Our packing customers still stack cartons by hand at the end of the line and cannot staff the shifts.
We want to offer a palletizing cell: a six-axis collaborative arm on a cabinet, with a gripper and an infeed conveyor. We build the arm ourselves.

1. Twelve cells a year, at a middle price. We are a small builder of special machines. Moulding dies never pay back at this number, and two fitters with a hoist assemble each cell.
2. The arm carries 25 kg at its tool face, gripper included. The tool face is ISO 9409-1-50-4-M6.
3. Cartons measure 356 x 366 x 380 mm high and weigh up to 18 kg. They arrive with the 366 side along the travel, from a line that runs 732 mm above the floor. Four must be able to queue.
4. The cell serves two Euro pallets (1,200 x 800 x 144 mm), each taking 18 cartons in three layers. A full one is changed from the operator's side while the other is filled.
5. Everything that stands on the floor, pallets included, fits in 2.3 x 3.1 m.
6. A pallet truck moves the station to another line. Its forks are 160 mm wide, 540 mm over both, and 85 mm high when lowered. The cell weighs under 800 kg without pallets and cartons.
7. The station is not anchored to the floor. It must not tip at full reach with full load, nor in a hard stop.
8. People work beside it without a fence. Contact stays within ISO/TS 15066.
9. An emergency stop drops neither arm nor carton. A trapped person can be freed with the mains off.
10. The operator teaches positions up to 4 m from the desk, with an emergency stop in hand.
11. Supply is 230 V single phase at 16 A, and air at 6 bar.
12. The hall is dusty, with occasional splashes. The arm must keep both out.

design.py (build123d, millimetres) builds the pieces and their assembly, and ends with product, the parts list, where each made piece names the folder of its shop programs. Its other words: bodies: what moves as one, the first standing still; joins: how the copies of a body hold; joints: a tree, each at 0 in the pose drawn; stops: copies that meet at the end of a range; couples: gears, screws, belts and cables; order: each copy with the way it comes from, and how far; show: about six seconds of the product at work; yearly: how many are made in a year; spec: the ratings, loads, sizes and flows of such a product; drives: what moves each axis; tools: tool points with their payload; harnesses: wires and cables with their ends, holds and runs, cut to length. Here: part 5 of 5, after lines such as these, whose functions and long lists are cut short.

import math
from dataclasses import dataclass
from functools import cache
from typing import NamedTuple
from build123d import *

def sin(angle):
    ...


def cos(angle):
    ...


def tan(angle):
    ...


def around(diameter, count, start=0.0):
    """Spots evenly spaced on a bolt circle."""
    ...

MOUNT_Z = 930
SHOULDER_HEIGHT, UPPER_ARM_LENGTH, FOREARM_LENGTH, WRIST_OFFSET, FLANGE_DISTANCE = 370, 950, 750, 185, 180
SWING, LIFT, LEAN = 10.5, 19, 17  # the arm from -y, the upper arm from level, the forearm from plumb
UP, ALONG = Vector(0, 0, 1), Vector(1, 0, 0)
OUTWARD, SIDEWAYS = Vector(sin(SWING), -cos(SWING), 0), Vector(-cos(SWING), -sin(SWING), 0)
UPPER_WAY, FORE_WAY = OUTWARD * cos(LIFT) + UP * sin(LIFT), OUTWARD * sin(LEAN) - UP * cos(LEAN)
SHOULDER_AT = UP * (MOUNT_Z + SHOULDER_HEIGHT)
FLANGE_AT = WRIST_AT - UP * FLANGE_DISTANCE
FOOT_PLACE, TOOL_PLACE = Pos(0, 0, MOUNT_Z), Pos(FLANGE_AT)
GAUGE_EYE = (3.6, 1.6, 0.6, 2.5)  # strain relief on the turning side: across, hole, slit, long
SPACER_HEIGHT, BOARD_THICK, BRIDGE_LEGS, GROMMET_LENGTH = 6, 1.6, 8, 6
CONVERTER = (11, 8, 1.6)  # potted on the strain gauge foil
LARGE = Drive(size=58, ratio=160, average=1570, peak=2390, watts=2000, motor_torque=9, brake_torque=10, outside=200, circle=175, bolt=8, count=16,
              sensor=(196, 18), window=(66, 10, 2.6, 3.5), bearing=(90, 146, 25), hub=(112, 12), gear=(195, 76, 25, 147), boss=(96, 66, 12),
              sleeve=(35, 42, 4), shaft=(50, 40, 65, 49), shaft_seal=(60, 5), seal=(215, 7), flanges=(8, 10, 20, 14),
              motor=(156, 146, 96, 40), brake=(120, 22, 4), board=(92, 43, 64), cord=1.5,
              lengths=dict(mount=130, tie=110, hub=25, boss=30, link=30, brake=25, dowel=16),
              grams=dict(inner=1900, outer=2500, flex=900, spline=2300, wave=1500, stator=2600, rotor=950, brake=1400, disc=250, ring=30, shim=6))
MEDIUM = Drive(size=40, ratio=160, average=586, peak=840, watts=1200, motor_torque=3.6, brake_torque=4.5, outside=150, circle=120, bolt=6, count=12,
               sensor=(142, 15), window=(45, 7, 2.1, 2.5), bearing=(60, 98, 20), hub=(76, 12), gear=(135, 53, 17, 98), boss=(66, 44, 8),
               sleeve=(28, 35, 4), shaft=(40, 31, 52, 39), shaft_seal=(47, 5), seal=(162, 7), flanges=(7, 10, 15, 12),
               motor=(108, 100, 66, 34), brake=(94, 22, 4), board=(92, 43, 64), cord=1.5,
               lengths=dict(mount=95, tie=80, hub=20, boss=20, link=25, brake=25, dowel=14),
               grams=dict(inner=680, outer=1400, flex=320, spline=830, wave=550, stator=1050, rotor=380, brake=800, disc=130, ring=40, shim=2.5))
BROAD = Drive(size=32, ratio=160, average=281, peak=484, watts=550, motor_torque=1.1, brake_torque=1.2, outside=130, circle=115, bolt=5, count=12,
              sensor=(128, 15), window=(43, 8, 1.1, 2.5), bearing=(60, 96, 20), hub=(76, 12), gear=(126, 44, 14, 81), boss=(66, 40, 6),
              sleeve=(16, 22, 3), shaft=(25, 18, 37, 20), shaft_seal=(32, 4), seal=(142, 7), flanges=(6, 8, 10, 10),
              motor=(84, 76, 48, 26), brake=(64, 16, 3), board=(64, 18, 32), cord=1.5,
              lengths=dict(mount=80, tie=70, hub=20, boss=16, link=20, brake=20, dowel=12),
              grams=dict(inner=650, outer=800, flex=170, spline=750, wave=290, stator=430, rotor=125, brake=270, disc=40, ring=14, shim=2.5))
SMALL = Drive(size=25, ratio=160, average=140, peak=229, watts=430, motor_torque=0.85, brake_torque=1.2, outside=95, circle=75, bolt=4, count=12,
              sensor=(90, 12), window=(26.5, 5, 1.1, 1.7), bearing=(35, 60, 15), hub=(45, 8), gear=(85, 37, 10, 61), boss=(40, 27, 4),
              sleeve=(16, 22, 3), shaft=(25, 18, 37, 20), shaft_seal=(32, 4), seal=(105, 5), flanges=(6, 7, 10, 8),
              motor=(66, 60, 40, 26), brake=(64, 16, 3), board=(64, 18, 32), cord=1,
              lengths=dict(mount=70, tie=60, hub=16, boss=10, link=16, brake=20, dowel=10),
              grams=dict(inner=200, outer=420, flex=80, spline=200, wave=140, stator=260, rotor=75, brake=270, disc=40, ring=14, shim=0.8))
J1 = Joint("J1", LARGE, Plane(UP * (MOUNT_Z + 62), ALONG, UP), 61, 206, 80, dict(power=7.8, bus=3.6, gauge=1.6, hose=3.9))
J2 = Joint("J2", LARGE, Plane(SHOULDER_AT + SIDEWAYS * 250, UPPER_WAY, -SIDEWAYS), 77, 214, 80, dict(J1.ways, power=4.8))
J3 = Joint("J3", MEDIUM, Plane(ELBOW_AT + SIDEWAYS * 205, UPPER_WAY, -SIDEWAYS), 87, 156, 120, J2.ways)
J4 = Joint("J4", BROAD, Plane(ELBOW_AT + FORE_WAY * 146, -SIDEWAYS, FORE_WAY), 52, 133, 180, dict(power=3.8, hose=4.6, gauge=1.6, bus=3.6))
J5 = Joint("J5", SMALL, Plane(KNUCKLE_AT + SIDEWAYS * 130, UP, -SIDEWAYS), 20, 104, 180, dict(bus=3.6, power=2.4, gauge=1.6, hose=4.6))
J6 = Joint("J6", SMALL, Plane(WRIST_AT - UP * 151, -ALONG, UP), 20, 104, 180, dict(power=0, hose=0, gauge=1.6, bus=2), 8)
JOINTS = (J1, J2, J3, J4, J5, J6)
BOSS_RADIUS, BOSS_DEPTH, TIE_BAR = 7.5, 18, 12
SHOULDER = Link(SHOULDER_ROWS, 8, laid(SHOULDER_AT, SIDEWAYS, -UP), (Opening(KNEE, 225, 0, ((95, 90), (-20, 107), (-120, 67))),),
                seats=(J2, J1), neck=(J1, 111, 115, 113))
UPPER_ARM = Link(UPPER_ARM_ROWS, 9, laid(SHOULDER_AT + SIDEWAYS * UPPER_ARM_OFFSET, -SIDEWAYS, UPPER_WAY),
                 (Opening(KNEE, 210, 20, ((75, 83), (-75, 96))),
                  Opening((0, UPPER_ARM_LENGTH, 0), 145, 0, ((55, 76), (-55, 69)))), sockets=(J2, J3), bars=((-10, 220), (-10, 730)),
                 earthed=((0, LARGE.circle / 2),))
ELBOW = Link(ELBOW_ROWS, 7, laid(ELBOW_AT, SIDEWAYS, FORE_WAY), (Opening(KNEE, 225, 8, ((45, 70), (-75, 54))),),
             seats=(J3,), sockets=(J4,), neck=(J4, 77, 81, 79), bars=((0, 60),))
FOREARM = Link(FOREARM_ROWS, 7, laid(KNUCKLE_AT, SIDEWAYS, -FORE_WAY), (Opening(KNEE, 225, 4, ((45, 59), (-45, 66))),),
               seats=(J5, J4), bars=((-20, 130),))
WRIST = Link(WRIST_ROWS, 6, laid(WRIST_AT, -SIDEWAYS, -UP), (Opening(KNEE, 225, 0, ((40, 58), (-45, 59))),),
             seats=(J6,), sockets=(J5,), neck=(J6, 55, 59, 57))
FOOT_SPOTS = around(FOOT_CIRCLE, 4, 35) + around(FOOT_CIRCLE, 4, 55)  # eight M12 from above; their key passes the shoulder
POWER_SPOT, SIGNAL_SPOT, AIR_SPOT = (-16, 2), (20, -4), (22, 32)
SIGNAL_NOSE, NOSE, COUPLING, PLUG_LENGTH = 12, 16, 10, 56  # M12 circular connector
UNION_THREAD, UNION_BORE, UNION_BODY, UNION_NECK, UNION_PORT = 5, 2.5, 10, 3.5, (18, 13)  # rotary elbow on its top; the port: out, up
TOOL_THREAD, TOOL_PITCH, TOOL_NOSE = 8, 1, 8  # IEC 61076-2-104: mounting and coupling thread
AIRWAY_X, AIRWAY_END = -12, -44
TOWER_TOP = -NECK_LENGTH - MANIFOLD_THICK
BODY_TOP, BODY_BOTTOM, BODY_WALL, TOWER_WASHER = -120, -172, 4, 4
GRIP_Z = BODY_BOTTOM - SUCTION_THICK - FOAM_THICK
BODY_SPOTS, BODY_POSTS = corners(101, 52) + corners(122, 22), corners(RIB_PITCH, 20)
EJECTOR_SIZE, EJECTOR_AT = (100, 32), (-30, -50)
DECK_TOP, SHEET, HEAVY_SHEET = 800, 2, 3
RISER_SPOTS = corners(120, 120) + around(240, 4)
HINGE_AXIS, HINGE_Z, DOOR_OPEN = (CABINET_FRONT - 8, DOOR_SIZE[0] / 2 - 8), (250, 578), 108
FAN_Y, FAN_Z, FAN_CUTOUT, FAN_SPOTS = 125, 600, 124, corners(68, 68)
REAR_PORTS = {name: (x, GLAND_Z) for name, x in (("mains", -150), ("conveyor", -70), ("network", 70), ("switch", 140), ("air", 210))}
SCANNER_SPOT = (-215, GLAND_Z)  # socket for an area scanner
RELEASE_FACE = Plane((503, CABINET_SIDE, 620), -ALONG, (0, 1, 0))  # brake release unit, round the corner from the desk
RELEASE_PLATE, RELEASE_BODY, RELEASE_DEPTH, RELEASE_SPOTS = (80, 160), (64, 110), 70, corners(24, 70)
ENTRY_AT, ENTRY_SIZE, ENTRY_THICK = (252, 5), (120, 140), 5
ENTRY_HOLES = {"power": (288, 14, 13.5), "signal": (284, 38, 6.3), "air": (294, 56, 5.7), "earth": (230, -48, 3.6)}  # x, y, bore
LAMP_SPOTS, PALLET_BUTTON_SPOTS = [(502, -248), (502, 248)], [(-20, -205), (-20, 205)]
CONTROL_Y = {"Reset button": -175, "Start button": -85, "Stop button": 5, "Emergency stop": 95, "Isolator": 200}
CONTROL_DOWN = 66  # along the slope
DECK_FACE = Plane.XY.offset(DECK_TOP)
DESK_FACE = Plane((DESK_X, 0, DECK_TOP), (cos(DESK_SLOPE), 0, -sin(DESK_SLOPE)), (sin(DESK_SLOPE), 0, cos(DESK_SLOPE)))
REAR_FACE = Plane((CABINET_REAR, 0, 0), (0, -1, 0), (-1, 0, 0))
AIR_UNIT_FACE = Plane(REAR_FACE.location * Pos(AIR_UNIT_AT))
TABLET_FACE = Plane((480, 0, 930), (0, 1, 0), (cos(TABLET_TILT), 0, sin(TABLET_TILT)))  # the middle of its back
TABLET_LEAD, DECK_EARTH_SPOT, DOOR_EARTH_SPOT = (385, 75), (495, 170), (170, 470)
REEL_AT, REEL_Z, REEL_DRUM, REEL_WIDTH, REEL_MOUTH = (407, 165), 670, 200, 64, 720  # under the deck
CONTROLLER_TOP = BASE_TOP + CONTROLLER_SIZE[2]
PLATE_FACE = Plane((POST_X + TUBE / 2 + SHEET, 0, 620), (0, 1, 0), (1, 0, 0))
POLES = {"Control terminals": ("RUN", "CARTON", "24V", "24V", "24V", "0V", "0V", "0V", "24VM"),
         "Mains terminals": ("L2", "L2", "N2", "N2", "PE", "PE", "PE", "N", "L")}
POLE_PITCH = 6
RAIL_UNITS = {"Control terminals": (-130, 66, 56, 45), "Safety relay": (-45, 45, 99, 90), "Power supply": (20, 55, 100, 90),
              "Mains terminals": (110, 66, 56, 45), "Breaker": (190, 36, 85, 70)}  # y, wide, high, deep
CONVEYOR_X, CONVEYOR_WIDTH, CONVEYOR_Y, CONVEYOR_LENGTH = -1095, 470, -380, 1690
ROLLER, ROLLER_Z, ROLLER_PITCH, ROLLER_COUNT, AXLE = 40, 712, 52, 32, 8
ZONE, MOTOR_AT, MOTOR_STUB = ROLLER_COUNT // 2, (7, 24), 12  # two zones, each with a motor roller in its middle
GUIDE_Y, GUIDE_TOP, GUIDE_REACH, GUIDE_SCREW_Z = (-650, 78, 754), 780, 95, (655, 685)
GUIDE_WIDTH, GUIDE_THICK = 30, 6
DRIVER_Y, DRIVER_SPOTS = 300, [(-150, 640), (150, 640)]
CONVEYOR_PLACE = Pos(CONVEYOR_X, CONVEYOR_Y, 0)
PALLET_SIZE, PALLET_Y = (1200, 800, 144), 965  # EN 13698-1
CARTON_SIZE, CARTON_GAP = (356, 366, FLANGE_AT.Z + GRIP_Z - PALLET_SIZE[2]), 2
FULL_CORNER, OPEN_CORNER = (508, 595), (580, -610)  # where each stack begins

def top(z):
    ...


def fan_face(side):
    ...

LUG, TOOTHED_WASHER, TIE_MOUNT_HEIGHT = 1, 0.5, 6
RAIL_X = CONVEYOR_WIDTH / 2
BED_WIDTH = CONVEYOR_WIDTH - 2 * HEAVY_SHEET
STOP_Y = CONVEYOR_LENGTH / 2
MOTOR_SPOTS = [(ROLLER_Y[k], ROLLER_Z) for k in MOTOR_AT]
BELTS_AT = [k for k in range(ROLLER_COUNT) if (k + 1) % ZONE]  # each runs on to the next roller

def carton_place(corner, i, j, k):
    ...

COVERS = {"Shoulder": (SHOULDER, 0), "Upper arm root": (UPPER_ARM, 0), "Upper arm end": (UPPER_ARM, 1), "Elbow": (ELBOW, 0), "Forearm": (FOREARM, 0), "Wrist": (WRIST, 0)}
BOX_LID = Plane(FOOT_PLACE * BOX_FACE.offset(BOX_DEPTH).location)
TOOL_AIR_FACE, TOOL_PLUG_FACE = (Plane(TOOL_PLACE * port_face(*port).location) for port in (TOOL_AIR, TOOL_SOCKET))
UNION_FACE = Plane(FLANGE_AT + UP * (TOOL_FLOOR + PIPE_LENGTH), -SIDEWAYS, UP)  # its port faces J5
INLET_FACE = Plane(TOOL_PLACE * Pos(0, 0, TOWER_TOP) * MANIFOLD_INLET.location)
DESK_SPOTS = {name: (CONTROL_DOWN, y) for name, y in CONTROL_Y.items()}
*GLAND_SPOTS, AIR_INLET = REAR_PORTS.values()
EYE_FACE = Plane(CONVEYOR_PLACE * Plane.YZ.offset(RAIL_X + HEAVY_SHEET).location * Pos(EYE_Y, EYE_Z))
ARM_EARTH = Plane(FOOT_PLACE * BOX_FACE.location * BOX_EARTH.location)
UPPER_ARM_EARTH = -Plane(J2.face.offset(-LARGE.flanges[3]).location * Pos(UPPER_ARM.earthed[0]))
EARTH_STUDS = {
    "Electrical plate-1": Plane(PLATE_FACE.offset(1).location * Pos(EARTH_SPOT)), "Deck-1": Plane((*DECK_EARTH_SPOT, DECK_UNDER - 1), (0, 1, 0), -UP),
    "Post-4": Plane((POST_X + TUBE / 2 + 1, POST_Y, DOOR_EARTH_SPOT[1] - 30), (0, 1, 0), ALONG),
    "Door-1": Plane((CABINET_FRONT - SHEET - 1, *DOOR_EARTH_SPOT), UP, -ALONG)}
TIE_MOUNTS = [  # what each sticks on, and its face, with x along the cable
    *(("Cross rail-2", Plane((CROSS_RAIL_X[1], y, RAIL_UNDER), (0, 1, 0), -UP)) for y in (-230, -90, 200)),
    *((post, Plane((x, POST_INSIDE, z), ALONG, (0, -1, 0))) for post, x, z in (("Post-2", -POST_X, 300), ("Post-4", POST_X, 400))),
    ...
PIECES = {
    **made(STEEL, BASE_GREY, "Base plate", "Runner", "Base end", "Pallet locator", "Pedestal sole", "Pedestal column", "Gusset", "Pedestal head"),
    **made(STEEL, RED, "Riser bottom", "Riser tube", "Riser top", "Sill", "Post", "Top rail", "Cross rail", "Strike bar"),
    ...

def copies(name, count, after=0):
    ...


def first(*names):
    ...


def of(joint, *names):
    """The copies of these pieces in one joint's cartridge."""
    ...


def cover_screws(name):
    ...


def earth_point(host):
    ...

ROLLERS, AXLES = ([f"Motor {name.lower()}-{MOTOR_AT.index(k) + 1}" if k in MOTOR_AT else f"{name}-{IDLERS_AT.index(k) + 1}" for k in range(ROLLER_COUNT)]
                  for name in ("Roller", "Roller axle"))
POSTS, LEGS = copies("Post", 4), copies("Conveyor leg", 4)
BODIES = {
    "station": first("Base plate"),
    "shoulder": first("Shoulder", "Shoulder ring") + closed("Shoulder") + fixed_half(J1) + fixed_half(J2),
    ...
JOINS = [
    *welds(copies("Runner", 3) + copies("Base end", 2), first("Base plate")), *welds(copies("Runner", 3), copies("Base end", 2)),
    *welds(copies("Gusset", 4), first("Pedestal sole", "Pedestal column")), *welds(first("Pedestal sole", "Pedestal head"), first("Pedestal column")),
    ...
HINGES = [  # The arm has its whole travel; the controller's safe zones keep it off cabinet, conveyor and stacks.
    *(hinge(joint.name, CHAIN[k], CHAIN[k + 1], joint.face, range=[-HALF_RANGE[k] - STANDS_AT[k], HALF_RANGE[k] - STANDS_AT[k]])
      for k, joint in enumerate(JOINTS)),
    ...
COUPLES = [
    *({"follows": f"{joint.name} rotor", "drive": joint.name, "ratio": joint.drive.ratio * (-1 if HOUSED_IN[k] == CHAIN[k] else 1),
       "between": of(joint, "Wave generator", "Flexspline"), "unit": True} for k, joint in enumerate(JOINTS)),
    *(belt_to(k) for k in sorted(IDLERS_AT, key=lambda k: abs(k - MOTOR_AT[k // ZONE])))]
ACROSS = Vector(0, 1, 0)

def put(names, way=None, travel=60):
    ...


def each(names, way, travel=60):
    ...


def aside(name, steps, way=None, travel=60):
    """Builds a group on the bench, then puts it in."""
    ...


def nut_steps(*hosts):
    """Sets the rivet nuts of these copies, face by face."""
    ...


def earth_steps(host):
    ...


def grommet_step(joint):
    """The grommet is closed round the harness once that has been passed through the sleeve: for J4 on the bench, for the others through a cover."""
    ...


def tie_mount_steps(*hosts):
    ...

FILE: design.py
def cartridge_steps(joint):
    """Builds a cartridge, slides it into its seat and screws it fast through the sensor's access holes."""
    def parts(*names):
        return of(joint, *names)

    rear, front, name = joint.face.z_dir, -joint.face.z_dir, joint.name
    balls = list(zip(parts("Ball inner ring"), parts("Ball outer ring")))
    motor = [put(parts("Motor housing")), put(parts("Drive dowel")[1:], rear, 70), put(parts("Lead bush"), joint.face.x_dir, 30),
             put(parts("Stator"), front, 70), put(parts("Wave spring"), front, 70), put(balls[1], front, 70),
             *aside(f"{name} shaft", [put(parts("Rotor shaft")), put(parts("Rotor"), front, 90), put(parts("Sleeve seal"), front, 20)], front, 110),
             *aside(f"{name} flange", [put(parts("Front flange")), put(balls[0], rear, 25), put(parts("Bore snap ring"), rear, 15)], front),
             *each(parts("Shaft snap ring", "Shaft seal", "Wave generator"), front, 45), put(parts("Brake", "Brake disc"), rear, 40),
             put(parts("Brake screw"), rear, 40), put(parts("Encoder ring"), rear, 30)]
    rings = each(parts("Gear O-ring"), rear, 40)
    steps = [put(parts("Torque sensor")), put(parts("Drive dowel")[:1], front, 30), put(parts("Strain bridge"), front, 20),
             put(parts("Hub O-ring"), rear, 40), put(parts("Output inner ring", "Output outer ring"), rear, 40), put(parts("Hub screw"), front, 45),
             rings[0], put(parts("Gear housing"), rear, 30), *each(parts("Friction shim", "Flexspline"), rear, 90),
             put(parts("Flexspline screw"), rear, 110), rings[1], put(parts("Circular spline"), rear, 40), rings[2],
             *aside(f"{name} motor", motor, rear), put(parts("Tie screw"), front, 150), put(parts("Sleeve mouth"), front, 25),
             put(parts("Cable sleeve"), rear, 230), *each(parts("board spacer", "board", "Output encoder ring", "Cable bridge"), rear, 30),
             put(parts("Board screw"), rear, 40), *[grommet_step(joint)] * (joint is J4)]
    return [*aside(f"{name} cartridge", steps, front, joint.drive.z_bridge + 20), put(parts("Mounting screw"), front, joint.drive.z_seat + 30)]


def seal_step(joint):
    return put(of(joint, "Output seal"), joint.face.z_dir, 20)


def bolt_step(joint):
    return put(of(joint, "Link screw"), -joint.face.z_dir, 240)


def cover_steps(name):
    link, k = COVERS[name]
    way = Plane(link.place * link.openings[k].face.location).z_dir
    return [*each(first(f"{name} gasket", f"{name} cover"), way, 130), put(cover_screws(name), way, 130)]


ARM_STEPS = [
    put(first("Shoulder")), put(first("Shoulder ring"), -UP), *cartridge_steps(J1), *cartridge_steps(J2),
    *aside("foot", [put(first("Foot")), seal_step(J1), put(copies("Tie mount", 2, len(TIE_MOUNTS) - 2), ALONG, 30)], -UP, 80), bolt_step(J1),
    *aside("upper arm", [put(first("Upper arm")), seal_step(J2), seal_step(J3)], SIDEWAYS, 100), bolt_step(J2),
    *each(["Toothed washer-6", "Earth screw-2"], SIDEWAYS, 240),
    *aside("elbow", [put(first("Elbow")), put(first("Elbow ring"), FORE_WAY), seal_step(J4),
                     *aside("forearm", [put(first("Forearm")), *cartridge_steps(J4), *cartridge_steps(J5)], FORE_WAY, 70), bolt_step(J4),
                     *cartridge_steps(J3)], -SIDEWAYS, 110), bolt_step(J3),
    *aside("wrist", [put(first("Wrist")), put(first("Wrist ring"), -UP, 40), seal_step(J5)], SIDEWAYS, 40), bolt_step(J5), *cartridge_steps(J6),
    *aside("tool flange", [put(first("Tool flange")), seal_step(J6), put(first("Air pipe"), UP, 45), put(first("Air fitting"), TOOL_AIR_FACE.z_dir, 20),
                           put(first("Tool socket"), TOOL_PLUG_FACE.z_dir, 20), put(first("Tool dowel"), -UP, 20)], -UP, 190), bolt_step(J6),
    *aside("connector box", [put(first("Connector box")), put(["Power socket-1", "Signal socket-1", "Air union-2"], ALONG, 20),
                             put(copies("Socket screw", 4), ALONG, 20), put(["Gland nut-7", "Gland nut-8"], -ALONG, 45), put(first("Box gasket"), -ALONG, 20),
                             *each(["Toothed washer-5", "Earth screw-1"], -ACROSS, 20)], ALONG),
    put(copies("Box screw", 4), ALONG), put(first("Foot O-ring"), -UP, 20), *(grommet_step(joint) for joint in JOINTS if joint is not J4),
    put(first("Rotary union spindle", "Rotary union body"), UP, 80), *(step for name in COVERS for step in cover_steps(name))]
GRIPPER_STEPS = [
    put(first("Gripper neck"), -UP, 20), put(copies("Neck screw", 4), -UP, 90), put(first("Manifold"), -UP, 20), put(["Air fitting-2"], ACROSS, 30),
    put(first("Air O-ring"), -UP, 20),
    *aside("gripper body", [put(first("Gripper body")), *each(first("Vacuum O-ring", "Ejector"), UP), put(copies("Ejector screw", 2), -UP, 70)], -UP, 20),
    put(first("Tower washer"), -UP, 70), put(copies("Tower screw", 4), -UP, 130), *each(first("Suction gasket", "Suction plate"), -UP, 20),
    put(copies("Suction plate screw", len(BODY_SPOTS)), UP, 70), put(first("Foam pad"), -UP, 20)]
CABINET_STEPS = [
    put(copies("Sill", 2)), put(POSTS, UP), put(copies("Top rail", 2), UP), put(copies("Cross rail", 2), UP),
    *aside("left skin", [put(first("Left skin")), put(first("Strike bar"), -ALONG)], -ACROSS, 400), put(first("Right skin"), ACROSS, 400),
    put(first("Door"), ALONG), *(put([f"Hinge frame leaf-{k}", f"Hinge door leaf-{k}"], -ALONG) for k in (1, 2))]
FITTING_STEPS = [  # The cabinet is coated once its studs are on.
    *earth_steps("Post-4"), *earth_steps("Door-1"), *nut_steps(*POSTS, *copies("Top rail", 2), *first("Left skin", "Right skin")),
    put(copies("Rail plug", 2), -ALONG, 20), put(copies("Rail plug", 2, 2), ALONG, 20),
    *tie_mount_steps(*POSTS, *copies("Cross rail", 2)),
    *(put([f"Lock housing-{k}", f"Lock spindle-{k}"], ALONG, 30) for k in (1, 2)), put(first("Door handle"), ALONG, 30),
    *(put(copies(name, 2), -ALONG, 25) for name in ("Panel nut", "Lock cam", "Cam screw")),
    put(first("Fan", "Outlet filter", "Air union", "Air unit", "Scanner socket") + copies("Cable gland", 4), -ALONG, 70),
    put(copies("Fan screw", 8) + copies("Fitting screw", 2, 2), -ALONG, 70), put(copies("Gland nut", 5) + ["Gland nut-10"], ALONG, 20),
    {"group": "electrical plate", "steps": [
        put(first("Electrical plate")), *earth_steps("Electrical plate-1"), *nut_steps("Electrical plate-1"), put(first("DIN rail"), ALONG),
        put(copies("Fitting screw", 2), ALONG), *each(first(*RAIL_UNITS)[::-1], -ACROSS, 440)]},
    {"put": ["@electrical plate"], "path": [[15, 0, 0], [0, 0, 300]]}, put(copies("Panel screw", 4, 14), ALONG, 20),
    put(first("Brake release unit"), ACROSS, 90), put(copies("Fitting screw", 4, 4), ACROSS, 20)]
DECK_STEPS = [
    put(first("Deck")), *earth_steps("Deck-1"), put(first("Cable entry") + copies("Pallet button", 2) + first("Pendant bush"), UP),
    *(put([f"Lamp base-{k}", f"Lamp dome-{k}"], UP) for k in (1, 2)), put(copies("Panel nut", 4, 2) + ["Gland nut-6"], -UP),
    put(first("Reset button", "Start button", "Stop button", "Stop collar", "Isolator plate"), DESK_FACE.z_dir),
    put(first("Emergency stop", "Isolator"), DESK_FACE.z_dir, 80),
    put(copies("Panel nut", 4, 6) + first("Isolator block"), -DESK_FACE.z_dir),
    put(first("Cradle"), UP), put(copies("Cradle screw", 4), -UP, 30), put(copies("Cradle nut", 4), UP, 14),
    put(first("Pendant reel"), -UP), put(copies("Reel screw", 4), UP, 20), {"put": copies("Reel nut", 4), "path": [UP * -8, ALONG * -80]},
    *aside("pendant", [put(first("Tablet holder")), put(first("Tablet", "Screen", "Pendant stop", "Enabling switch"), TABLET_FACE.y_dir, 180),
                       put(copies("Tablet screw", 4), -TABLET_FACE.z_dir, 30)], TABLET_FACE.y_dir, 180)]
BED_STEPS = [
    put(first("Far rail")), *nut_steps("Far rail-1"), put(copies("Cross tie", 3), ALONG, 20), put(copies("Cross tie screw", 3), -ALONG, 20),
    *(put([roller, axle], ALONG, 20) for roller, axle in zip(ROLLERS, AXLES)),
    {"put": copies("Roller belt", len(BELTS_AT)), "in_place": "wound"},  # each endless belt is looped over two rollers as they go in
    put(first("Near rail"), ALONG), *nut_steps("Near rail-1"), put(copies("Cross tie screw", 3, 3) + copies("Axle nut", 2), ALONG, 20),
    put(copies("Guide post", 3), -ALONG, 20), put(first("End stop"), ACROSS, 90), put(copies("Guide arm", 3) + first("Roller driver"), ALONG, 110),
    put(copies("Rail screw", 2) + copies("Guide screw", 6), -ALONG, 25), put(copies("Rail screw", 4, 2) + copies("Guide screw", 6, 6), ALONG, 25),
    put(first("Far guide"), UP, 90), put(copies("Far guide screw", 3), -ALONG, 20),
    *aside("near guide", [put(first("Near guide")), *nut_steps("Near guide-1")], -ALONG), put(copies("Guide screw", 3, 12), UP, 25),
    *tie_mount_steps("Near rail-1"), put(first("Carton sensor"), ALONG, 20), put(["Gland nut-9"], -ALONG, 20)]
CONVEYOR_STEPS = [
    put(copies("Leg foot", 4)), put(LEGS, UP), put(copies("Leg brace", 2), UP, 230), put(copies("Packing block", 4), -UP), put(copies("Block screw", 8), UP),
    *nut_steps(*LEGS), put(copies("Leg plug", 4), UP, 20),
    *aside("roller bed", BED_STEPS, UP), put(copies("Leg bracket", 4)[::2], ALONG, 20), put(copies("Leg bracket", 4)[1::2], -ALONG, 20),
    put(copies("Rail screw", 8, 6), -ALONG, 20), put(copies("Rail screw", 8, 14), ALONG, 20)]
ORDER = [
    *aside("base", [put(first("Base plate")), put(copies("Runner", 3), -UP), put(["Base end-1"], ALONG), put(["Base end-2"], -ALONG)]),
    *aside("pedestal", [put(first("Pedestal sole")), put(first("Pedestal column"), UP), put(copies("Gusset", 4), UP, 650),
                        put(first("Pedestal head"), UP)], UP),
    put(copies("Pedestal screw", 12), UP), put(first("Controller") + copies("Pallet locator", 2), UP), put(copies("Controller screw", 4), UP, 30),
    *aside("cabinet", CABINET_STEPS + FITTING_STEPS, UP, 700), put(copies("Base screw", 10), UP, 700),
    *aside("deck", DECK_STEPS, UP, 150), put(copies("Panel screw", 6, 8), UP, 20),
    *aside("riser", [put(first("Riser bottom")), *each(first("Riser tube", "Riser top"), UP), put(copies("Foot dowel", 2), UP, 30)], UP),
    *({"put": [screw for screw, (_, y) in zip(copies("Pedestal screw", 8, 12), RISER_SPOTS) if (y > 1) == (way > 0)], "path": [UP * -150, ACROSS * way]}
      for way in (-520, 520)),
    *aside("arm", ARM_STEPS, UP, 100),  # the arm is hoisted in slings round shoulder and upper arm
    *({"put": [screw for screw, (_, y) in zip(copies("Foot screw", 8), FOOT_SPOTS) if y * way > 0], "path": [UP * 100, ACROSS * way]} for way in (-520, 520)),
    *GRIPPER_STEPS,
    put(first("Power plug", "Signal plug"), ALONG, 30), *aside("conveyor", CONVEYOR_STEPS, -ALONG, 300),
    put(["Side panel-1"], -ACROSS), put(["Side panel-2"], ACROSS), put(copies("Panel screw", 4), -ACROSS, 20), put(copies("Panel screw", 4, 4), ACROSS, 20),
    put(copies("Pallet", 2), ALONG, 1400), *(put(copies("Carton", 6, 6 * k), UP) for k in range(3)), put(["Carton-21"], -ACROSS, 400),
    put(copies("Carton", 2, 18), ALONG, 400)]


# ================================================================ Wiring
# 230 V 16 A: mains lead, terminals, isolator, breaker, terminals, then the controller (13 A) and the power supply (1 A). The mains terminals stand
#   170 mm from those for 24 V. Electrical plate, frame, deck, door, foot, upper arm and each stator have an earth wire; side panels and base are
#   bonded by their screws.
# 200 V three-phase from the controller's six amplifiers: J1 and J2 7 A (14.5 A for seconds), J3 4 A, J4 1.9 A, J5 and J6 1.5 A.
# The safety monitor holds tool and elbow to 0.25 m/s: arm and 25 kg then meet a chest with 205 N and 0.8 J, where ISO/TS 15066 allows 280 N and 1.6 J.
#   Only while an area scanner on the rear socket reports a clear field on both channels (OSSD) may the loaded tool run at up to 2 m/s, with all axes
#   together under the controller's 3 kW; a steady lift at full reach then takes 1.6 kW. An empty socket counts as a person in the field.
# 24 V, the brakes' rail and RS-485 go from board to board. Each stretch is a screened twisted pair of its own, terminated at both ends; at 8 Mbit/s
#   all boards report 4000 times a second. The output's encoder gives a joint's angle at power-up, the rotor's commutates; each checks the other.
# 24 V 5 A from the power supply: safety relay, fan, roller driver with two motor rollers and carton sensor, and the controller's inputs and outputs
#   (start, stop and pallet buttons, lamps, air pressure switch).
# The emergency stops of desk and pendant lie in series in both channels of the safety relay. Its instant contacts cut the motor rollers (24VM) and
#   make the controller halt the arm; 0.8 s later its delayed contacts cut the brakes' rail (BRAKES) and both torque-off inputs (STO).
#   The pendant's stop and the brakes' rail pass the controller as plain wires, from socket to socket. The reset button arms the relay again.
# The brake release unit lies in the arm's bus cable, behind the safety relay. Its key parts the arm from the controller and feeds boards and brakes'
#   rail from its own battery; while its button is held, it has both processors of the chosen joint open that one brake. It needs neither mains nor
#   drive power, and the amplifiers short the phases when off, so that a loaded axis sinks slowly.
# The ejector's valve latches, so a stop drops no carton. Of the 6 bar, the arm's hose loses 1.5 at 70 l/min.
def lead_end(copy, by, face, spot, out, row=None, **more):
    """A harness end, with its place and its ways given in a face's coordinates."""
    ways = {word: face.from_local_coords(way) - face.origin for word, way in (("out", out), ("row", row)) if way}
    return {"on": copy, "by": by, "at": face.from_local_coords(spot), **ways, **more}


def grip(copy, face, spot):
    return {"by": copy, "at": face.from_local_coords(spot), "along": face.z_dir}


def cable(kind, d, cores="", amps=0.0):
    """A cable from end a to end b; its cores are net:colour, on like pins."""
    listed = [[core.split(":")[0], str(pin + 1), str(pin + 1), core.split(":")[1], amps * (core[:2] != "PE")] for pin, core in enumerate(cores.split())]
    return {"cables": [{"kind": kind, "d": d, "from": "a", "to": "b", **({"cores": listed} if listed else {"amps": amps})}]}


def wires(size, cores, amps, a="a", b="b", skip=0, skip_b=0):
    """Single wires on successive pins of two ends, after those that are skipped."""
    return [[net, f"{a}.{skip + pin}", f"{b}.{skip_b + pin}", f"{size} {colour}", amps * (net != "PE")]
            for pin, (net, colour) in enumerate((core.split(":") for core in cores.split()), 1)]


def connection(name, a, via, b, conductors, after=None, cover=None, **holds):
    return {"name": name, **({"after": after} if after else {}), "ends": {"a": a, "b": b}, "holds": holds,
            "runs": [{"via": ["a", *via, "b"], **({"cover": cover} if cover else {})}],
            **(conductors if isinstance(conductors, dict) else {"wires": conductors})}


def in_link(link, x, y, z=0):
    return (link.place * Pos(x, y, z)).position


def breakout(link, spot, way):
    return {"at": in_link(link, *spot), "along": (in_link(link, *way) - in_link(link, 0, 0)).normalized()}


X, Y, Z, BACK_X, BACK_Y, BACK_Z = (1, 0, 0), (0, 1, 0), (0, 0, 1), (-1, 0, 0), (0, -1, 0), (0, 0, -1)
TOOL_FACE, CONVEYOR_FACE = Plane(TOOL_PLACE), Plane(CONVEYOR_PLACE)
MOTOR_WIRES = {LARGE: ("AWG16 PTFE flex 600 V", 7, "Mega-Fit 1x4"), MEDIUM: ("AWG20 PTFE flex 600 V", 4, "Micro-Fit 2x2"),
               BROAD: ("AWG24 PTFE flex 600 V", 1.9, "Micro-Fit 2x2"), SMALL: ("AWG24 PTFE flex 600 V", 1.5, "Micro-Fit 2x2")}
PLUG_RISE = 4  # half a housing's thickness
BUS_RAILS, TOOL_CORES = "+24V:brown GND:blue BRAKES:orange", "+24V:brown A2:white GND:blue B2:black"
MAINS_CORES, LOW_CORES, EARTH_CORE = "L2:brown N2:blue PE:green-yellow", "24V:red 0V:blue", "PE:green-yellow"
BUS_AMPS = (2.5, 2, 1.45, 0.9, 0.65, 0.4)  # into each board
THREADED = {"fitted_in_place": True, "keyed": "by colour"}
LANES = {"power": (2.4, -1), "hose": (2, 0), "bus": (1.9, 1)}  # on a tie bar: the bundle's radius, and its place along the bar
# Free lengths of the leads of motor and brake, and of the gauge lead up to its eye, through the sleeve and behind the grommet.
LEAD_LENGTHS = {LARGE: (62, 50, 48, 223, 45), MEDIUM: (37, 39, 27, 189, 50), BROAD: (34, 37, 33, 163, 34), SMALL: (27, 37, 17, 149, 34)}


def phases(joint):
    return f"{joint.name}U:red {joint.name}V:white {joint.name}W:black"


def in_sleeve(joint, way, z):
    return joint.face.from_local_coords((*joint.way(way), z))


def mouth(joint, way):
    return in_sleeve(joint, way, joint.drive.z_mouth)


def out_of(joint, way):
    """Points down a sleeve and out of its mouth."""
    d = joint.drive
    return [in_sleeve(joint, way, z) for z in (d.z_rear_ball, d.z_spline, d.z_mouth, -d.flanges[3])]


def into(joint, way):
    return out_of(joint, way)[::-1]


def grommet(joint, way):
    """A cartridge's only grip; the next is beyond its output, so that the whole sleeve and the stretch behind it take the twist."""
    copy, = of(joint, "grommet")
    return {**grip(copy, joint.face, (*joint.way(way), joint.drive.z_grommet + GROMMET_LENGTH / 2)), "after": copy}


def on_bar(copy, link, k, way, spacing=25, **more):
    """The run crosses the bar aslant, so that a tie goes round both."""
    (x, y), (radius, lane) = link.bars[k], LANES[way]
    return {"tie": copy, **breakout(link, (x - TIE_BAR / 2 - radius, y, lane * spacing), (0, 1, math.copysign(tan(20), -lane))), **more}


def upper_arm_holds(way):
    return {"J2": grommet(J2, way), "root": on_bar("Upper arm-1", UPPER_ARM, 0, way), "end": on_bar("Upper arm-1", UPPER_ARM, 1, way), "J3": grommet(J3, way)}


def upper_arm_runs(way):
    """A braid keeps the phases off the steel sleeves and the cast bars from grommet to grommet; the bus has one between the bars."""
    runs = [["J2", 480, *out_of(J2, way), "root"], ["root", 520, "end"], ["end", 480, *into(J3, way), "J3"]]
    return [{"via": via, "cover": "braid"} if way == "power" or via is runs[1] else via for via in runs]


def elbow_tie(way):
    return on_bar("Elbow-1", ELBOW, 0, way, 18, after=bolted(J3))


def forearm_tie(way):
    return on_bar("Forearm-1", FOREARM, 0, way, after=bolted(J3))


def wrist_tie(way):
    """On an arm of J6's cable bridge."""
    radius, side = LANES[way]
    face = J6.face.offset(SMALL.z_grommet + GROMMET_LENGTH + radius)
    return {"tie": of(J6, "Cable bridge")[0], "at": face.from_local_coords((-12, -12 * side, 0)), "along": face.x_dir * cos(20) - face.y_dir * sin(20 * side),
            "after": bolted(J6)}


def built(joint):
    return of(joint, "Board screw")[0]


def bolted(joint):
    return of(joint, "Link screw")[0]


def board_plug(joint, ref, **more):
    return {"board": of(joint, "board")[0], "ref": ref, **THREADED, **more}


def brake_plug(joint, by, side, z, out, row, **more):
    """Half of a plug pair that lies on a brake's rim."""
    return lead_end(of(joint, "Brake")[0], by, joint.face, (side * (joint.drive.brake[0] / 2 + PLUG_RISE), 0, z), out, row, **THREADED, **more)


def motor_plug(joint, side, **more):
    """Side -1 is the motor's half. The long pair of the large drives lies across the axis."""
    d = joint.drive
    z, out, row = (d.z_spacer - 6, (0, -side, 0), Z) if d is LARGE else (d.z_spacer - 1, (0, 0, side), Y)
    return brake_plug(joint, MOTOR_WIRES[d][2], 1, z, out, row, **more)


def motor_end(joint, **more):
    return {f"{joint.name} motor": motor_plug(joint, 1, mates=f"{joint.name} motor.b", **more)}


def link_plug(joint, out, **more):
    """The phases of all later joints part here, under a cover; the housing passes the sleeve."""
    contacts = 3 * len(JOINTS[JOINTS.index(joint) + 1:]) + 1
    return brake_plug(joint, f"Micro-Fit 2x{math.ceil(contacts / 2)}", -1, joint.drive.z_spacer - 10, out, Z, **more)


def gauge_eye(joint):
    """It holds the gauge lead where that enters the sleeve, so that neither twist nor drag reaches the foil."""
    d = joint.drive
    return grip(of(joint, "Sleeve mouth")[0], joint.face, (*d.eye_spot, d.z_mouth - GAUGE_EYE[3] / 2))


def cartridge_leads(joint):
    d, (stator, brake, board, foil), way = joint.drive, of(joint, "Stator", "Brake", "board", "Strain bridge"), Vector(cos(-25), sin(-25), 0)
    (size, amps, _), (motor, coil, slack, bore, tail) = MOTOR_WIRES[d], LEAD_LENGTHS[d]
    pads = (CONVERTER[0] - d.window[0], 0, d.z_recess - CONVERTER[2])
    return [connection(f"{joint.name} motor", lead_end(stator, "lead", joint.face, (d.motor[1] / 2 - 2.5, 0, d.z_lead), X, Y, pitch=1.2), [motor],
                       motor_plug(joint, -1), wires(size, f"{phases(joint)} {EARTH_CORE}", amps), built(joint), "sleeve"),
            connection(f"{joint.name} brake", lead_end(brake, "lead", joint.face, way * d.brake[0] / 2 + UP * (d.z_spacer - 4), way, Z, pitch=1), [coil],
                       {"board": board, "ref": "J3"}, wires("AWG26 PTFE", "BRAKES:yellow BRAKE:yellow", 0.5), built(joint)),
            connection(f"{joint.name} gauge", lead_end(foil, "lead", joint.face, pads, (1, 0, -0.7), Y, pitch=0.8),
                       [slack, "mouth", bore, *into(joint, "gauge")[2:], "rear", tail], board_plug(joint, "J4"),
                       wires("AWG30 PTFE flex", "+3V3:red SENT1:violet SENT2:white GND:black", 0.02), built(joint), "twisted",
                       mouth=gauge_eye(joint), rear=grommet(joint, "gauge"))]


def power_section(name, after, fed, ends, holds, runs):
    """Phases and earth from the end "in" to the motors of the joints that are fed here; those of all later joints go to the end "out".
    In a link that holds no stator, the earth wire loops through a ring lug on the casting, the end "earth", on its way."""
    carried, strands, earthed = JOINTS[JOINTS.index(fed[0]):], [], []
    for k, joint in enumerate(carried):
        size, amps, _ = MOTOR_WIRES[joint.drive]
        end, skip = (f"{joint.name} motor", 0) if joint in fed else ("out", 3 * (k - len(fed)))
        strands += wires(size, phases(joint), amps, "in", end, 3 * k, skip)
        earthed += [(f"{end}.4" if joint in fed else f"out.{3 * (len(carried) - k) + 1}", size)] * (k <= len(fed))
    earthed = [("earth.1", earthed[0][1])] * ("earth" in ends) + earthed
    sources = [f"in.{3 * len(carried) + 1}"] + [pin for pin, _ in earthed]
    return {"name": name, "after": after, "ends": ends, "holds": holds, "runs": runs,
            "wires": strands + [["PE", source, pin, f"{size} green-yellow"] for source, (pin, size) in zip(sources, earthed)]}

def arm_power():
    """Three looms of loose, fine-stranded wires, which part in the shoulder and in the elbow. The forearm's is fitted to J4 on the bench."""
    contacts = {str(k + 1): BOX_LID.from_local_coords((POWER_SPOT[0] + x, POWER_SPOT[1] + y, -9))
                for k, (x, y) in enumerate(around(20, 12) + around(10, 6) + [(0, 0)])}
    return [
        power_section("Base power", bolted(J1), (J1, J2),
                      {"in": lead_end("Power socket-1", "lead", BOX_LID, (*POWER_SPOT, -9), BACK_Z, pins=contacts), **motor_end(J1), **motor_end(J2),
                       "out": link_plug(J2, Y)},
                      {"foot": tied(18, 8), "J1": grommet(J1, "power"), "fork": breakout(SHOULDER, (-25, 35), (-0.7, -1))},
                      [["in", 96, "foot", 355, *into(J1, "power"), "J1", 49, "fork"], ["fork", 95, "J1 motor"], ["fork", 140, "J2 motor"], ["fork", 120, "out"]]),
        power_section("Upper arm power", bolted(J3), (J3,),
                      {"in": link_plug(J2, BACK_Y, mates="Base power.out"), **motor_end(J3), "out": link_plug(J3, BACK_Y),
                       "earth": earth_ring("Earth screw-2", UPPER_ARM_EARTH, (0.6, 0.8, 0))},
                      {**upper_arm_holds("power"), "fork": breakout(ELBOW, (-18, -8), (-1, -0.5))},
                      [["in", 145, in_link(SHOULDER, 5, -15, -55), "J2"], *upper_arm_runs("power"), ["J3", 34, "fork"], ["fork", 80, "J3 motor"],
                       ["fork", 110, "out"], {"via": ["root", 295, "earth"], "cover": "sleeve"}]),
        power_section("Forearm power", built(J4), (J4, J5, J6),
                      {"in": link_plug(J3, Y, mates="Upper arm power.out", after=bolted(J3)), **motor_end(J4), **motor_end(J5, after=bolted(J3)),
                       **motor_end(J6, after=bolted(J6))},
                      {"elbow": elbow_tie("power"), "J4": grommet(J4, "power"), "fork": breakout(FOREARM, (-12, 405), (-0.4, -1)), "bar": forearm_tie("power"),
                       "J5": grommet(J5, "power"), "wrist": wrist_tie("power")},
                      [["in", 90, "elbow", 272, mouth(J4, "power"), "J4", 34, "fork"], ["fork", 58, "J4 motor"], {"via": ["fork", 288, "bar"], "cover": "braid"},
                       ["bar", 120, "J5 motor"], ["bar", 150, "J5"], {"via": ["J5", 200, *out_of(J5, "power"), "wrist"], "cover": "sleeve"},
                       ["wrist", 65, "J6 motor"]])]


def bus_link(joint, a, runs, after, plugged=None, **holds):
    """The stretch of the bus that ends on a joint's board."""
    pair = {"kind": "2x0.08 screened twisted pair robot cable", "d": 2.3, "from": "a", "to": "b",
            "cores": [["A2>A1", "4", "4", "white", 0.05], ["B2>B1", "5", "5", "black", 0.05], ["SCREEN", "6", "6", "screen", 0]]}
    return {"name": f"{joint.name} bus", "after": after, "ends": {"a": a, "b": board_plug(joint, "J1", after=plugged or after)}, "holds": holds, "runs": runs,
            "cables": [pair], "wires": wires("AWG22 PTFE flex", BUS_RAILS, BUS_AMPS[JOINTS.index(joint)])}


def arm_bus():
    return [
        bus_link(J1, lead_end("Signal socket-1", "lead", BOX_LID, (*SIGNAL_SPOT, -9), BACK_Z, X, pitch=1.6),
                 [["a", 94, "foot", 365, *into(J1, "bus"), "J1", 55, "b"]], bolted(J1), foot=tied(19, 4), J1=grommet(J1, "bus")),
        bus_link(J2, board_plug(J1, "J2"), [["a", 70, "b"]], bolted(J1)),
        bus_link(J3, board_plug(J2, "J2"), [["a", 84, "J2"], *upper_arm_runs("bus"), ["J3", 58, "b"]], bolted(J3), **upper_arm_holds("bus")),
        bus_link(J4, board_plug(J3, "J2", after=bolted(J3)), [["a", 125, "elbow", 271, mouth(J4, "bus"), "J4", 52, "b"]], built(J4),
                 elbow=elbow_tie("bus"), J4=grommet(J4, "bus")),
        bus_link(J5, board_plug(J4, "J2"), [{"via": ["a", 320, "bar", 170, "b"], "cover": "braid"}], built(J4), bolted(J3), bar=forearm_tie("bus")),
        bus_link(J6, board_plug(J5, "J2"), [["a", 55, "J5", 199, *out_of(J5, "bus"), "wrist", 110, in_link(WRIST, -28, -30), "b"]], bolted(J6),
                 J5=grommet(J5, "bus"), wrist=wrist_tie("bus")),
        connection("Tool bus", board_plug(J6, "J2"), [45, "J6", 205, *out_of(J6, "bus")[:-1]],
                   lead_end("Tool socket-1", "lead", TOOL_PLUG_FACE, (0, 0, -6), BACK_Z, Y, pitch=1),
                   [[net, f"a.{pin}", to, *rest] for pin, (net, _, to, *rest) in zip((1, 4, 2, 5), wires("AWG26 PTFE flex", TOOL_CORES, 0.1))],
                   bolted(J6), "twisted", J6=grommet(J6, "bus"))]


def arm_hose():
    """It slides in the grommets of J4 and J5, so that a long stretch takes each twist, and ends on the rotary elbow above J6."""
    def through(joint):
        return [in_sleeve(joint, "hose", joint.drive.z_grommet + 2 * GROMMET_LENGTH), *out_of(joint, "hose")[:-1]]

    way = [445, (100, 22, MOUNT_Z + 28), *into(J1, "hose"), "J1", 105, "J2", 485, *out_of(J2, "hose"), "root", 520, "end", 535, *into(J3, "hose"), "J3",
           80, "elbow", 580, *through(J4)[::-1], "bar", 378, *through(J5)]
    return connection("Arm hose", lead_end("Air union-2", "fitting", BOX_LID, (*AIR_SPOT, -12), BACK_Z), way,
                      lead_end("Rotary union body-1", "fitting", UNION_FACE, (UNION_PORT[0], 0, UNION_PORT[1]), X, after="Rotary union body-1"),
                      cable("PU hose 4x2.5", 4), bolted(J6), J1=grommet(J1, "hose"), **upper_arm_holds("hose"),
                      elbow=on_bar("Elbow-1", ELBOW, 0, "hose"), bar=on_bar("Forearm-1", FOREARM, 0, "hose"))


def terminals(unit, across, side, tier=0.5):
    """Screw terminals on the upper (1) or lower (-1) side of a unit on the rail."""
    y, _, high, deep = RAIL_UNITS[unit]
    return lead_end(f"{unit}-1", "ferrule", PLATE_FACE, (y + across, side * high / 2, tier * deep), (0, side, 0), X, pitch=5)


def clamps(unit, side, *poles):
    """The clamps of these poles of a terminal strip, one wire in each."""
    places = [POLE_PITCH * (pole - (len(POLES[unit]) - 1) / 2) for pole in poles]
    return {**terminals(unit, sum(places) / len(places), side), "pins": {str(k + 1): terminals(unit, place, side)["at"] for k, place in enumerate(places)}}


def controller(by, x, y, **more):
    """A socket in the controller's top."""
    return lead_end("Controller-1", by, top(CONTROLLER_TOP), (x, y, 0), Z, Y, **more)


def under(copy, face, spot, depth):
    return lead_end(copy, "ferrule", face, (*spot, -depth), BACK_Z, Y, pitch=5)


def entry(name):
    return grip("Cable entry-1", DECK_FACE, (*ENTRY_HOLES[name][:2], ENTRY_THICK / 2))


def gland(name):
    return grip(f"Cable gland-{list(REAR_PORTS).index(name) + 1}", REAR_FACE, (*REAR_PORTS[name], 6))


def tied(k, across):
    face = TIE_MOUNTS[k - 1][1]
    return {"tie": f"Tie mount-{k}", "at": face.offset(TIE_MOUNT_HEIGHT + across / 2).origin, "along": face.x_dir}


def floor_end(x):
    """Mains, network and air come along the floor, from behind the far pallet."""
    return {"by": "open", "at": (x, PALLET_Y, 6), "out": BACK_Y}


def isolator(down):
    return lead_end("Isolator block-1", "ferrule", DESK_FACE, (CONTROL_DOWN + down, CONTROL_Y["Isolator"], -58), BACK_Z, Y, pitch=12)


def earth_ring(copy, face, out):
    return lead_end(copy, "ring M4", face, (0, 0, 0), out, Z)


def on_stud(host):
    return earth_ring(earth_point(host)[0], EARTH_STUDS[host], BACK_X)


def motor_cable():
    whole = cable("19x1 screened cable", 14, " ".join([*map(phases, JOINTS), EARTH_CORE]))
    for k, core in enumerate(whole["cables"][0]["cores"]):
        drive = JOINTS[k // 3 % len(JOINTS)].drive
        core[3:] = core[3] + " 1.5 mm2" * (drive is LARGE), MOTOR_WIRES[drive][1] * (core[0] != "PE")
    return whole


def roller_lead(k):
    return lead_end(f"Motor roller axle-{k + 1}", "lead", CONVEYOR_FACE, (BED_WIDTH / 2 + MOTOR_STUB, *MOTOR_SPOTS[k]), X, Y)


def roller_cable(k):
    """Three phases, three Hall signals, and the sensors' supply."""
    cores = "U:white V:brown W:green HALL1:yellow HALL2:grey HALL3:pink GND:blue 5V:red"
    return cable("8x0.25 cable", 5.9, " ".join(f"R{k + 1}_{core}" for core in cores.split()), 1.5)


def air_port(side):
    return lead_end("Air unit-1", "fitting", AIR_UNIT_FACE, (35 * side, 0, 24), (side, 0, 0))


def release_port(side):
    return lead_end("Brake release unit-1", "M12 5", RELEASE_FACE, (13 * side, -RELEASE_BODY[1] / 2, 14 - RELEASE_DEPTH), BACK_Y, X, keyed="pins in, sockets out")


def driver_port(pins, y, z, out):
    return lead_end("Roller driver-1", f"M12 {pins}", CONVEYOR_FACE, (RAIL_X + 24, DRIVER_Y + y, z), out, X, keyed="by coding", fitted_in_place=True)


def desk_harness():
    """From the controller up to the front cross rail, and along it to both sides."""
    devices = {"START": under("Start button-1", DESK_FACE, DESK_SPOTS["Start button"], 40),
               "STOP": under("Stop button-1", DESK_FACE, DESK_SPOTS["Stop button"], 40),
               **{f"LAMP{k + 1}": under(f"Lamp base-{k + 1}", DECK_FACE, spot, 24) for k, spot in enumerate(LAMP_SPOTS)},
               **{f"PALLET{k + 1}": under(f"Pallet button-{k + 1}", DECK_FACE, spot, 40) for k, spot in enumerate(PALLET_BUTTON_SPOTS)}}
    holds = {"left": tied(1, 5), "middle": tied(2, 8), "right": tied(3, 5)}
    runs = [["io", 285, "middle"], ["middle", 170, "left"], ["middle", 300, "right"], ["middle", 280, "START"], ["middle", 300, "STOP"],
            ["left", 200, "LAMP1"], ["left", 475, (10, -212, 715), "PALLET1"], ["right", 205, "LAMP2"], ["right", 455, "PALLET2"]]
    return {"name": "Desk", "after": WIRED, "ends": {"io": controller("Micro-Fit 2x6", 380, -30), **devices}, "holds": holds,
            "runs": [{"via": via, "cover": "spiral"} for via in runs],
            "wires": [wire for k, name in enumerate(devices) for wire in wires("0.5 mm2", f"{name}:white 0V:blue", 0.05, "io", name, 2 * k)]}


WIRED, HOSE = "@conveyor", cable("white PU hose 6x4", 6)
CONTROL_STRIP, MAINS_STRIP = POLES
ROBOT_BUS = cable("5x0.5 screened cable with a twisted pair", 6.6, BUS_RAILS + " A2:white B2:black", BUS_AMPS[0])
PLUG_END = NOSE - COUPLING + PLUG_LENGTH
POWER_CONTACTS = {"amps": 13, "mm2": 1.5}  # size 16; the shell is as large as an M40's
HARNESSES = [
    *arm_power(), *arm_bus(), arm_hose(), *(harness for joint in JOINTS for harness in cartridge_leads(joint)), desk_harness(),
    connection("Gripper hose", lead_end("Air fitting-1", "fitting", TOOL_AIR_FACE, (0, 0, NOSE), Z), [215, FLANGE_AT + Vector(62, 118, -38)],
               lead_end("Air fitting-2", "fitting", INLET_FACE, (0, 0, NOSE), Z), HOSE),
    connection("Gripper lead", lead_end("Tool socket-1", "M8 4", TOOL_PLUG_FACE, (0, 0, TOOL_NOSE), Z, Y, exit=-UP), [165],
               lead_end("Ejector-1", "lead", TOOL_FACE, (EJECTOR_AT[0] + EJECTOR_SIZE[0] / 2, EJECTOR_AT[1], BODY_TOP + 16), X, Y),
               cable("4x0.25 screened cable", 4.8, TOOL_CORES, 0.1)),
    connection("Robot power", controller("M40 19", 288, -5, **POWER_CONTACTS), [215, "deck", 245],
               lead_end("Power socket-1", "M40 19", BOX_LID, (*POWER_SPOT, PLUG_END), Z, X, drawn="Power plug-1", fitted_in_place=True, **POWER_CONTACTS),
               motor_cable(), WIRED, "white ties", deck=entry("power")),
    connection("Controller bus", controller("M12 5", 250, 110), [355, "post", 140], release_port(-1), ROBOT_BUS, WIRED, post=tied(16, 6.6)),
    connection("Robot bus", release_port(1), [96, "post", 525, "deck", 220],
               lead_end("Signal socket-1", "M12 5", BOX_LID, (*SIGNAL_SPOT, PLUG_END), Z, X, drawn="Signal plug-1", fitted_in_place=True),
               ROBOT_BUS, WIRED, post=tied(15, 6.6), deck=entry("signal")),
    connection("Scanner lead", lead_end("Scanner socket-1", "lead", REAR_FACE, (*SCANNER_SPOT, -9), BACK_Z, X), [670, "rear", 705],
               controller("M12 8", 250, 180, fitted_in_place=True),
               cable("8x0.25 cable", 5.9, "WARN1:white 24V:brown WARN2:green SIDE1:yellow OSSD1:grey OSSD2:pink 0V:blue SIDE2:red", 0.3), WIRED,
               rear=tied(17, 5.9)),
    connection("Robot earth", earth_ring("Earth screw-1", ARM_EARTH, (0.6, -0.8, 0)), [180, "deck", 305], controller("ferrule", 245, -60),
               wires("2.5 mm2", EARTH_CORE, 0), WIRED, deck=entry("earth")),
    connection("Shop air", floor_end(-840), [1315, (-840, 330, 10)], air_port(-1), HOSE, WIRED),
    connection("Air supply", air_port(1), [275], lead_end("Air union-1", "fitting", REAR_FACE, (*AIR_INLET, 12), Z), HOSE, WIRED),
    connection("Robot air", lead_end("Air union-1", "fitting", REAR_FACE, (*AIR_INLET, -12), BACK_Z), [670, "rear", 895, (150, -150, 690), (215, 40, 680), "deck", 285],
               lead_end("Air union-2", "fitting", BOX_LID, (*AIR_SPOT, 12), Z), HOSE, WIRED, rear=tied(12, 6), deck=entry("air")),
    connection("Pressure switch lead", lead_end("Air unit-1", "lead", AIR_UNIT_FACE, (27, -22, 24), BACK_Y, Z), [200, "wall", 680, "rear", 700],
               controller("M12 4", 250, -185, fitted_in_place=True), cable("2x0.75 cable", 7, "AIR:brown 0V:blue", 0.05), WIRED,
               wall=gland("switch"), rear=tied(11, 7)),
    connection("Mains lead", floor_end(-780), [1010, (-780, 380, 10), "wall", 270, "rear", 910, "front", 320, (520, 250, 480)], clamps(MAINS_STRIP, -1, 8, 7, 6),
               cable("3x2.5 cable", 8.5, f"L:brown N:blue {EARTH_CORE}", 14), WIRED, wall=gland("mains"), rear=tied(4, 8.5), front=tied(5, 8.5)),
    connection("Terminals to isolator", clamps(MAINS_STRIP, 1, 8, 7), [150], isolator(12), wires("2.5 mm2", "L:brown N:blue", 14), WIRED),
    connection("Isolator to breaker", isolator(-12), [95], terminals("Breaker", 0, 1), wires("2.5 mm2", "L1:brown N1:blue", 14), WIRED),
    connection("Breaker to terminals", terminals("Breaker", 0, -1), [140], clamps(MAINS_STRIP, -1, 1, 2), wires("2.5 mm2", "L2:brown N2:blue", 14), WIRED),
    connection("Plate earth", on_stud("Electrical plate-1"), [165], clamps(MAINS_STRIP, -1, 5), wires("2.5 mm2", EARTH_CORE, 0), WIRED),
    {"name": "Frame earth", "after": WIRED, "ends": {"rail": clamps(MAINS_STRIP, 1, 6), "frame": on_stud("Post-4"), "door": on_stud("Door-1")},
     "runs": [["rail", 430, (470, 180, 700), (480, 230, 660), (485, 240, 500), "frame"], ["frame", 320, (570, 190, 380), "door"]],
     "wires": [["PE", "frame.1", f"{end}.1", "2.5 mm2 flex green-yellow"] for end in ("rail", "door")]},
    connection("Deck earth", on_stud("Deck-1"), [170], clamps(MAINS_STRIP, 1, 5), wires("2.5 mm2", EARTH_CORE, 0), WIRED),
    connection("Controller mains", clamps(MAINS_STRIP, -1, 0, 3, 4), [85], controller("ferrule", 495, 90, pitch=8), wires("2.5 mm2", MAINS_CORES, 13), WIRED),
    connection("Supply mains", clamps(MAINS_STRIP, 1, 1, 3, 4), [115], terminals("Power supply", 10, 1), wires("1.5 mm2", MAINS_CORES, 1), WIRED),
    connection("Supply output", terminals("Power supply", -10, -1), [210, (540, -50, 545)], clamps(CONTROL_STRIP, -1, 4, 5), wires("1 mm2", LOW_CORES, 5), WIRED),
    connection("Controller inputs", clamps(CONTROL_STRIP, -1, 2, 6, 0, 1), [80], controller("pluggable 3.81 4", 490, -145),
               wires("0.5 mm2", LOW_CORES + " RUN:white CARTON:black", 0.3), WIRED),
    connection("Conveyor stop", terminals("Safety relay", -15, -1, 0.25), [100], clamps(CONTROL_STRIP, -1, 3, 8), wires("1 mm2", "24V:red 24VM:orange", 3.2), WIRED),
    connection("Stop outputs", terminals("Safety relay", 0, -1, 0.55), [54], controller("pluggable 5.08 8", 495, RAIL_UNITS["Safety relay"][0]),
               wires("0.5 mm2", "HALT1:white HALT2:white STO1:orange STO2:orange STO3:orange STO4:orange", 0.1)
               + wires("0.75 mm2", "+24V:brown BRAKES:orange", 2.2, skip=6, skip_b=6), WIRED),
    {"name": "Stop circuit", "after": WIRED,
     "ends": {"relay": terminals("Safety relay", 0, 1), "supply": clamps(CONTROL_STRIP, 1, 4, 5), "pendant": controller("Micro-Fit 2x2", 420, 20),
              "stop": under("Emergency stop-1", DESK_FACE, DESK_SPOTS["Emergency stop"], 42),
              "reset": under("Reset button-1", DESK_FACE, DESK_SPOTS["Reset button"], 40)},
     "holds": {"fork": {"at": terminals("Safety relay", 0, 1)["at"] + UP * 45, "along": UP}},
     "runs": [["relay", 42, "fork"], ["fork", 115, "supply"], ["fork", 175, "stop"], ["fork", 165, "reset"],
              {"via": ["fork", 305, (455, -20, 735), "pendant"], "cover": "spiral"}],
     "wires": [*wires("0.5 mm2", LOW_CORES, 0.2, "relay", "supply"), *wires("0.5 mm2", "S11:orange S21:orange", 0.05, "relay", "stop", 2),
               *wires("0.5 mm2", "S1P:orange S2P:orange", 0.05, "stop", "pendant", 2), *wires("0.5 mm2", "S12:orange S22:orange", 0.05, "relay", "pendant", 4, 2),
               *wires("0.5 mm2", "S33:white S34:white", 0.05, "relay", "reset", 6)]},
    connection("Fan lead", lead_end("Fan-1", "lead", fan_face(-1), (0, (FAN_CUTOUT - 1) / 2, -40), Y, X), [310, "rear", 700, "front", 195],
               clamps(CONTROL_STRIP, 1, 3, 6), cable("2x0.5 cable", 5, LOW_CORES, 0.2), WIRED, rear=tied(6, 5), front=tied(7, 5)),
    connection("Tablet lead", lead_end("Tablet-1", "M12 12", TABLET_FACE, (60, 75, 0), BACK_Z, X, exit=-TABLET_FACE.y_dir, fitted_in_place=True),
               [290, (*TABLET_LEAD, DECK_TOP + 20)], lead_end("Pendant reel-1", "lead", top(REEL_MOUTH), (*TABLET_LEAD, 0), Z, Y),
               cable("pendant cable", 7, amps=1), WIRED),
    connection("Reel lead", lead_end("Pendant reel-1", "lead", Plane.XY, (REEL_AT[0] - REEL_WIDTH / 2, REEL_AT[1], REEL_Z), BACK_X, Y), [175],
               controller("M12 12", 300, 130), cable("pendant cable", 7, amps=1), WIRED),
    connection("Network", floor_end(-810), [1250, (-810, 160, 10), "wall", 685, "rear", 715, (100, -170, 660)],
               controller("RJ45", 290, -150, fitted_in_place=True), cable("Cat6", 7), WIRED, wall=gland("network"), rear=tied(10, 7)),
    connection("Conveyor lead", driver_port(5, 0, 555, BACK_Z), [440, "wall", 705, "rear", 700, "front", 190], clamps(CONTROL_STRIP, 1, 2, 7, 0, 1, 8),
               cable("5x0.75 cable", 7.5, LOW_CORES + " RUN:white CARTON:black 24VM:orange", 3.2), WIRED,
               wall=gland("conveyor"), rear=tied(8, 7.5), front=tied(9, 7.5)),
    connection("Infeed roller lead", roller_lead(0), [270, "rail", 325], driver_port(8, -135, 670, BACK_Y), roller_cable(0), rail=tied(13, 5.9)),
    connection("Pick roller lead", roller_lead(1), [175], driver_port(8, 135, 600, Y), roller_cable(1)),
    connection("Sensor lead", lead_end("Carton sensor-1", "lead", EYE_FACE, (0, 0, 40), Z, X), [165, "rail", 225], driver_port(4, 135, 670, Y),
               cable("3x0.25 cable", 4.5, LOW_CORES + " CARTON:black", 0.05), rail=tied(14, 4.5))]


# ================================================================ The cycle
def pose_for(x, y, z):
    """Joint values that bring the flange, facing down, to a place, with the carton square to the cell."""
    reach = math.sqrt(x * x + y * y - WRIST_OFFSET ** 2)
    swing = math.degrees(math.atan2(-y, -x) + math.atan2(WRIST_OFFSET, reach)) - 90
    rise = z + FLANGE_DISTANCE - SHOULDER_AT.Z
    span = math.hypot(reach, rise)
    lift = math.degrees(math.atan2(rise, reach) + math.acos((UPPER_ARM_LENGTH ** 2 + span ** 2 - FOREARM_LENGTH ** 2) / (2 * UPPER_ARM_LENGTH * span)))
    lean = math.degrees(math.atan2(reach - UPPER_ARM_LENGTH * cos(lift), UPPER_ARM_LENGTH * sin(lift) - rise))
    values = (swing - SWING, LIFT - lift, lift - LIFT + LEAN - lean, 0, lean - LEAN, SWING - swing)
    return {joint.name: round(value, 1) for joint, value in zip(JOINTS, values)}


def above(spot, height):
    """Joint values that hold the carton's middle over a spot, with its bottom at a height."""
    offset = carton_place(OPEN_CORNER, 1, 1, 0).position - FLANGE_AT
    return pose_for(spot[0] - offset.X, spot[1] - offset.Y, height + CARTON_SIZE[2] - GRIP_Z)


PICK, DROP = (CONVEYOR_X + (GUIDE_THICK - GUIDE_REACH) / 2, CONVEYOR_Y + STOP_Y - CARTON_SIZE[1] / 2), tuple(carton_place(FULL_CORNER, 0, 1, 0).position)
BED_TOP, STACK_TOP = ROLLER_Z + ROLLER / 2 + 2, PALLET_SIZE[2] + 3 * CARTON_SIZE[2] + 2
CLEAR_OF_STACK, OVER_PALLET = pose_for(FLANGE_AT.X - 40, FLANGE_AT.Y, FLANGE_AT.Z + 120), pose_for(FLANGE_AT.X - 40, FLANGE_AT.Y, 1300)
BANKED = {**above((-620, -620), 900), "J4": -20}
FEED = {f"roller {k + 1}": -720 for k in MOTOR_AT}
SHOW = [{"move": move, "seconds": seconds} for move, seconds in (
    (CLEAR_OF_STACK, 0.3), (OVER_PALLET, 0.5), (BANKED, 0.6), ({**above(PICK, 900), **FEED}, 0.8), (above(PICK, BED_TOP), 0.4),
    (above(PICK, 900), 0.3), (above(PICK, 1400), 0.5), (above(DROP, 1400), 1.2), (above(DROP, STACK_TOP), 0.3),
    (above(DROP, 1400), 0.3), (above(PICK, 1400), 1.2), (OVER_PALLET, 1.4), (CLEAR_OF_STACK, 0.5), (pose_for(*FLANGE_AT), 0.3))]

product = {
    "name": "Carton palletizing cell with a 25 kg collaborative arm",
    "yearly": 12,
    "pieces": PIECES, "bodies": BODIES, "joins": JOINS, "joints": HINGES, "couples": COUPLES, "order": ORDER, "harnesses": HARNESSES, "show": SHOW,
    "stops": [{"joint": "door", "at": 0, "between": first("Door", "Strike bar")}, {"joint": "door", "at": DOOR_OPEN, "between": first("Door", "Right skin")}],
    "drives": [*({"joint": joint.name, "by": of(joint, "Stator", "Rotor"), "rated": joint.drive.rated, "peak": joint.drive.utmost, "speed": joint.speed,
                  "brake": True} for joint in JOINTS),
               *({"joint": f"roller {k + 1}", "by": [AXLES[k], ROLLERS[k]], "rated": 1.4, "peak": 3.5, "speed": 1100, "brake": False} for k in MOTOR_AT)],
    "tools": [{"on": "Tool flange-1", "at": FLANGE_AT, "payload_kg": 25}],
    # The arm weighs 135 kg; 480 kg for station and gripper and 65 kg for the conveyor are estimates.
    "spec": {"grams": 680000, "volts": 230, "watts": 3200, "mates": [["Tool flange-1", "PCD 50"]],
             "flows": [{"of": "air", "bar": 6, "bore": UNION_BORE, "in": UNION_FACE.from_local_coords((UNION_PORT[0] - 1, 0, UNION_PORT[1])),
                        "out": TOOL_AIR_FACE.offset(NOSE - 1).origin},
                       {"of": "air", "bar": 6, "bore": 2.5, "in": INLET_FACE.offset(NOSE - 1).origin, "out": FLANGE_AT + Vector(AIRWAY_X, AIRWAY_END, TOWER_TOP - 5)}]},
}
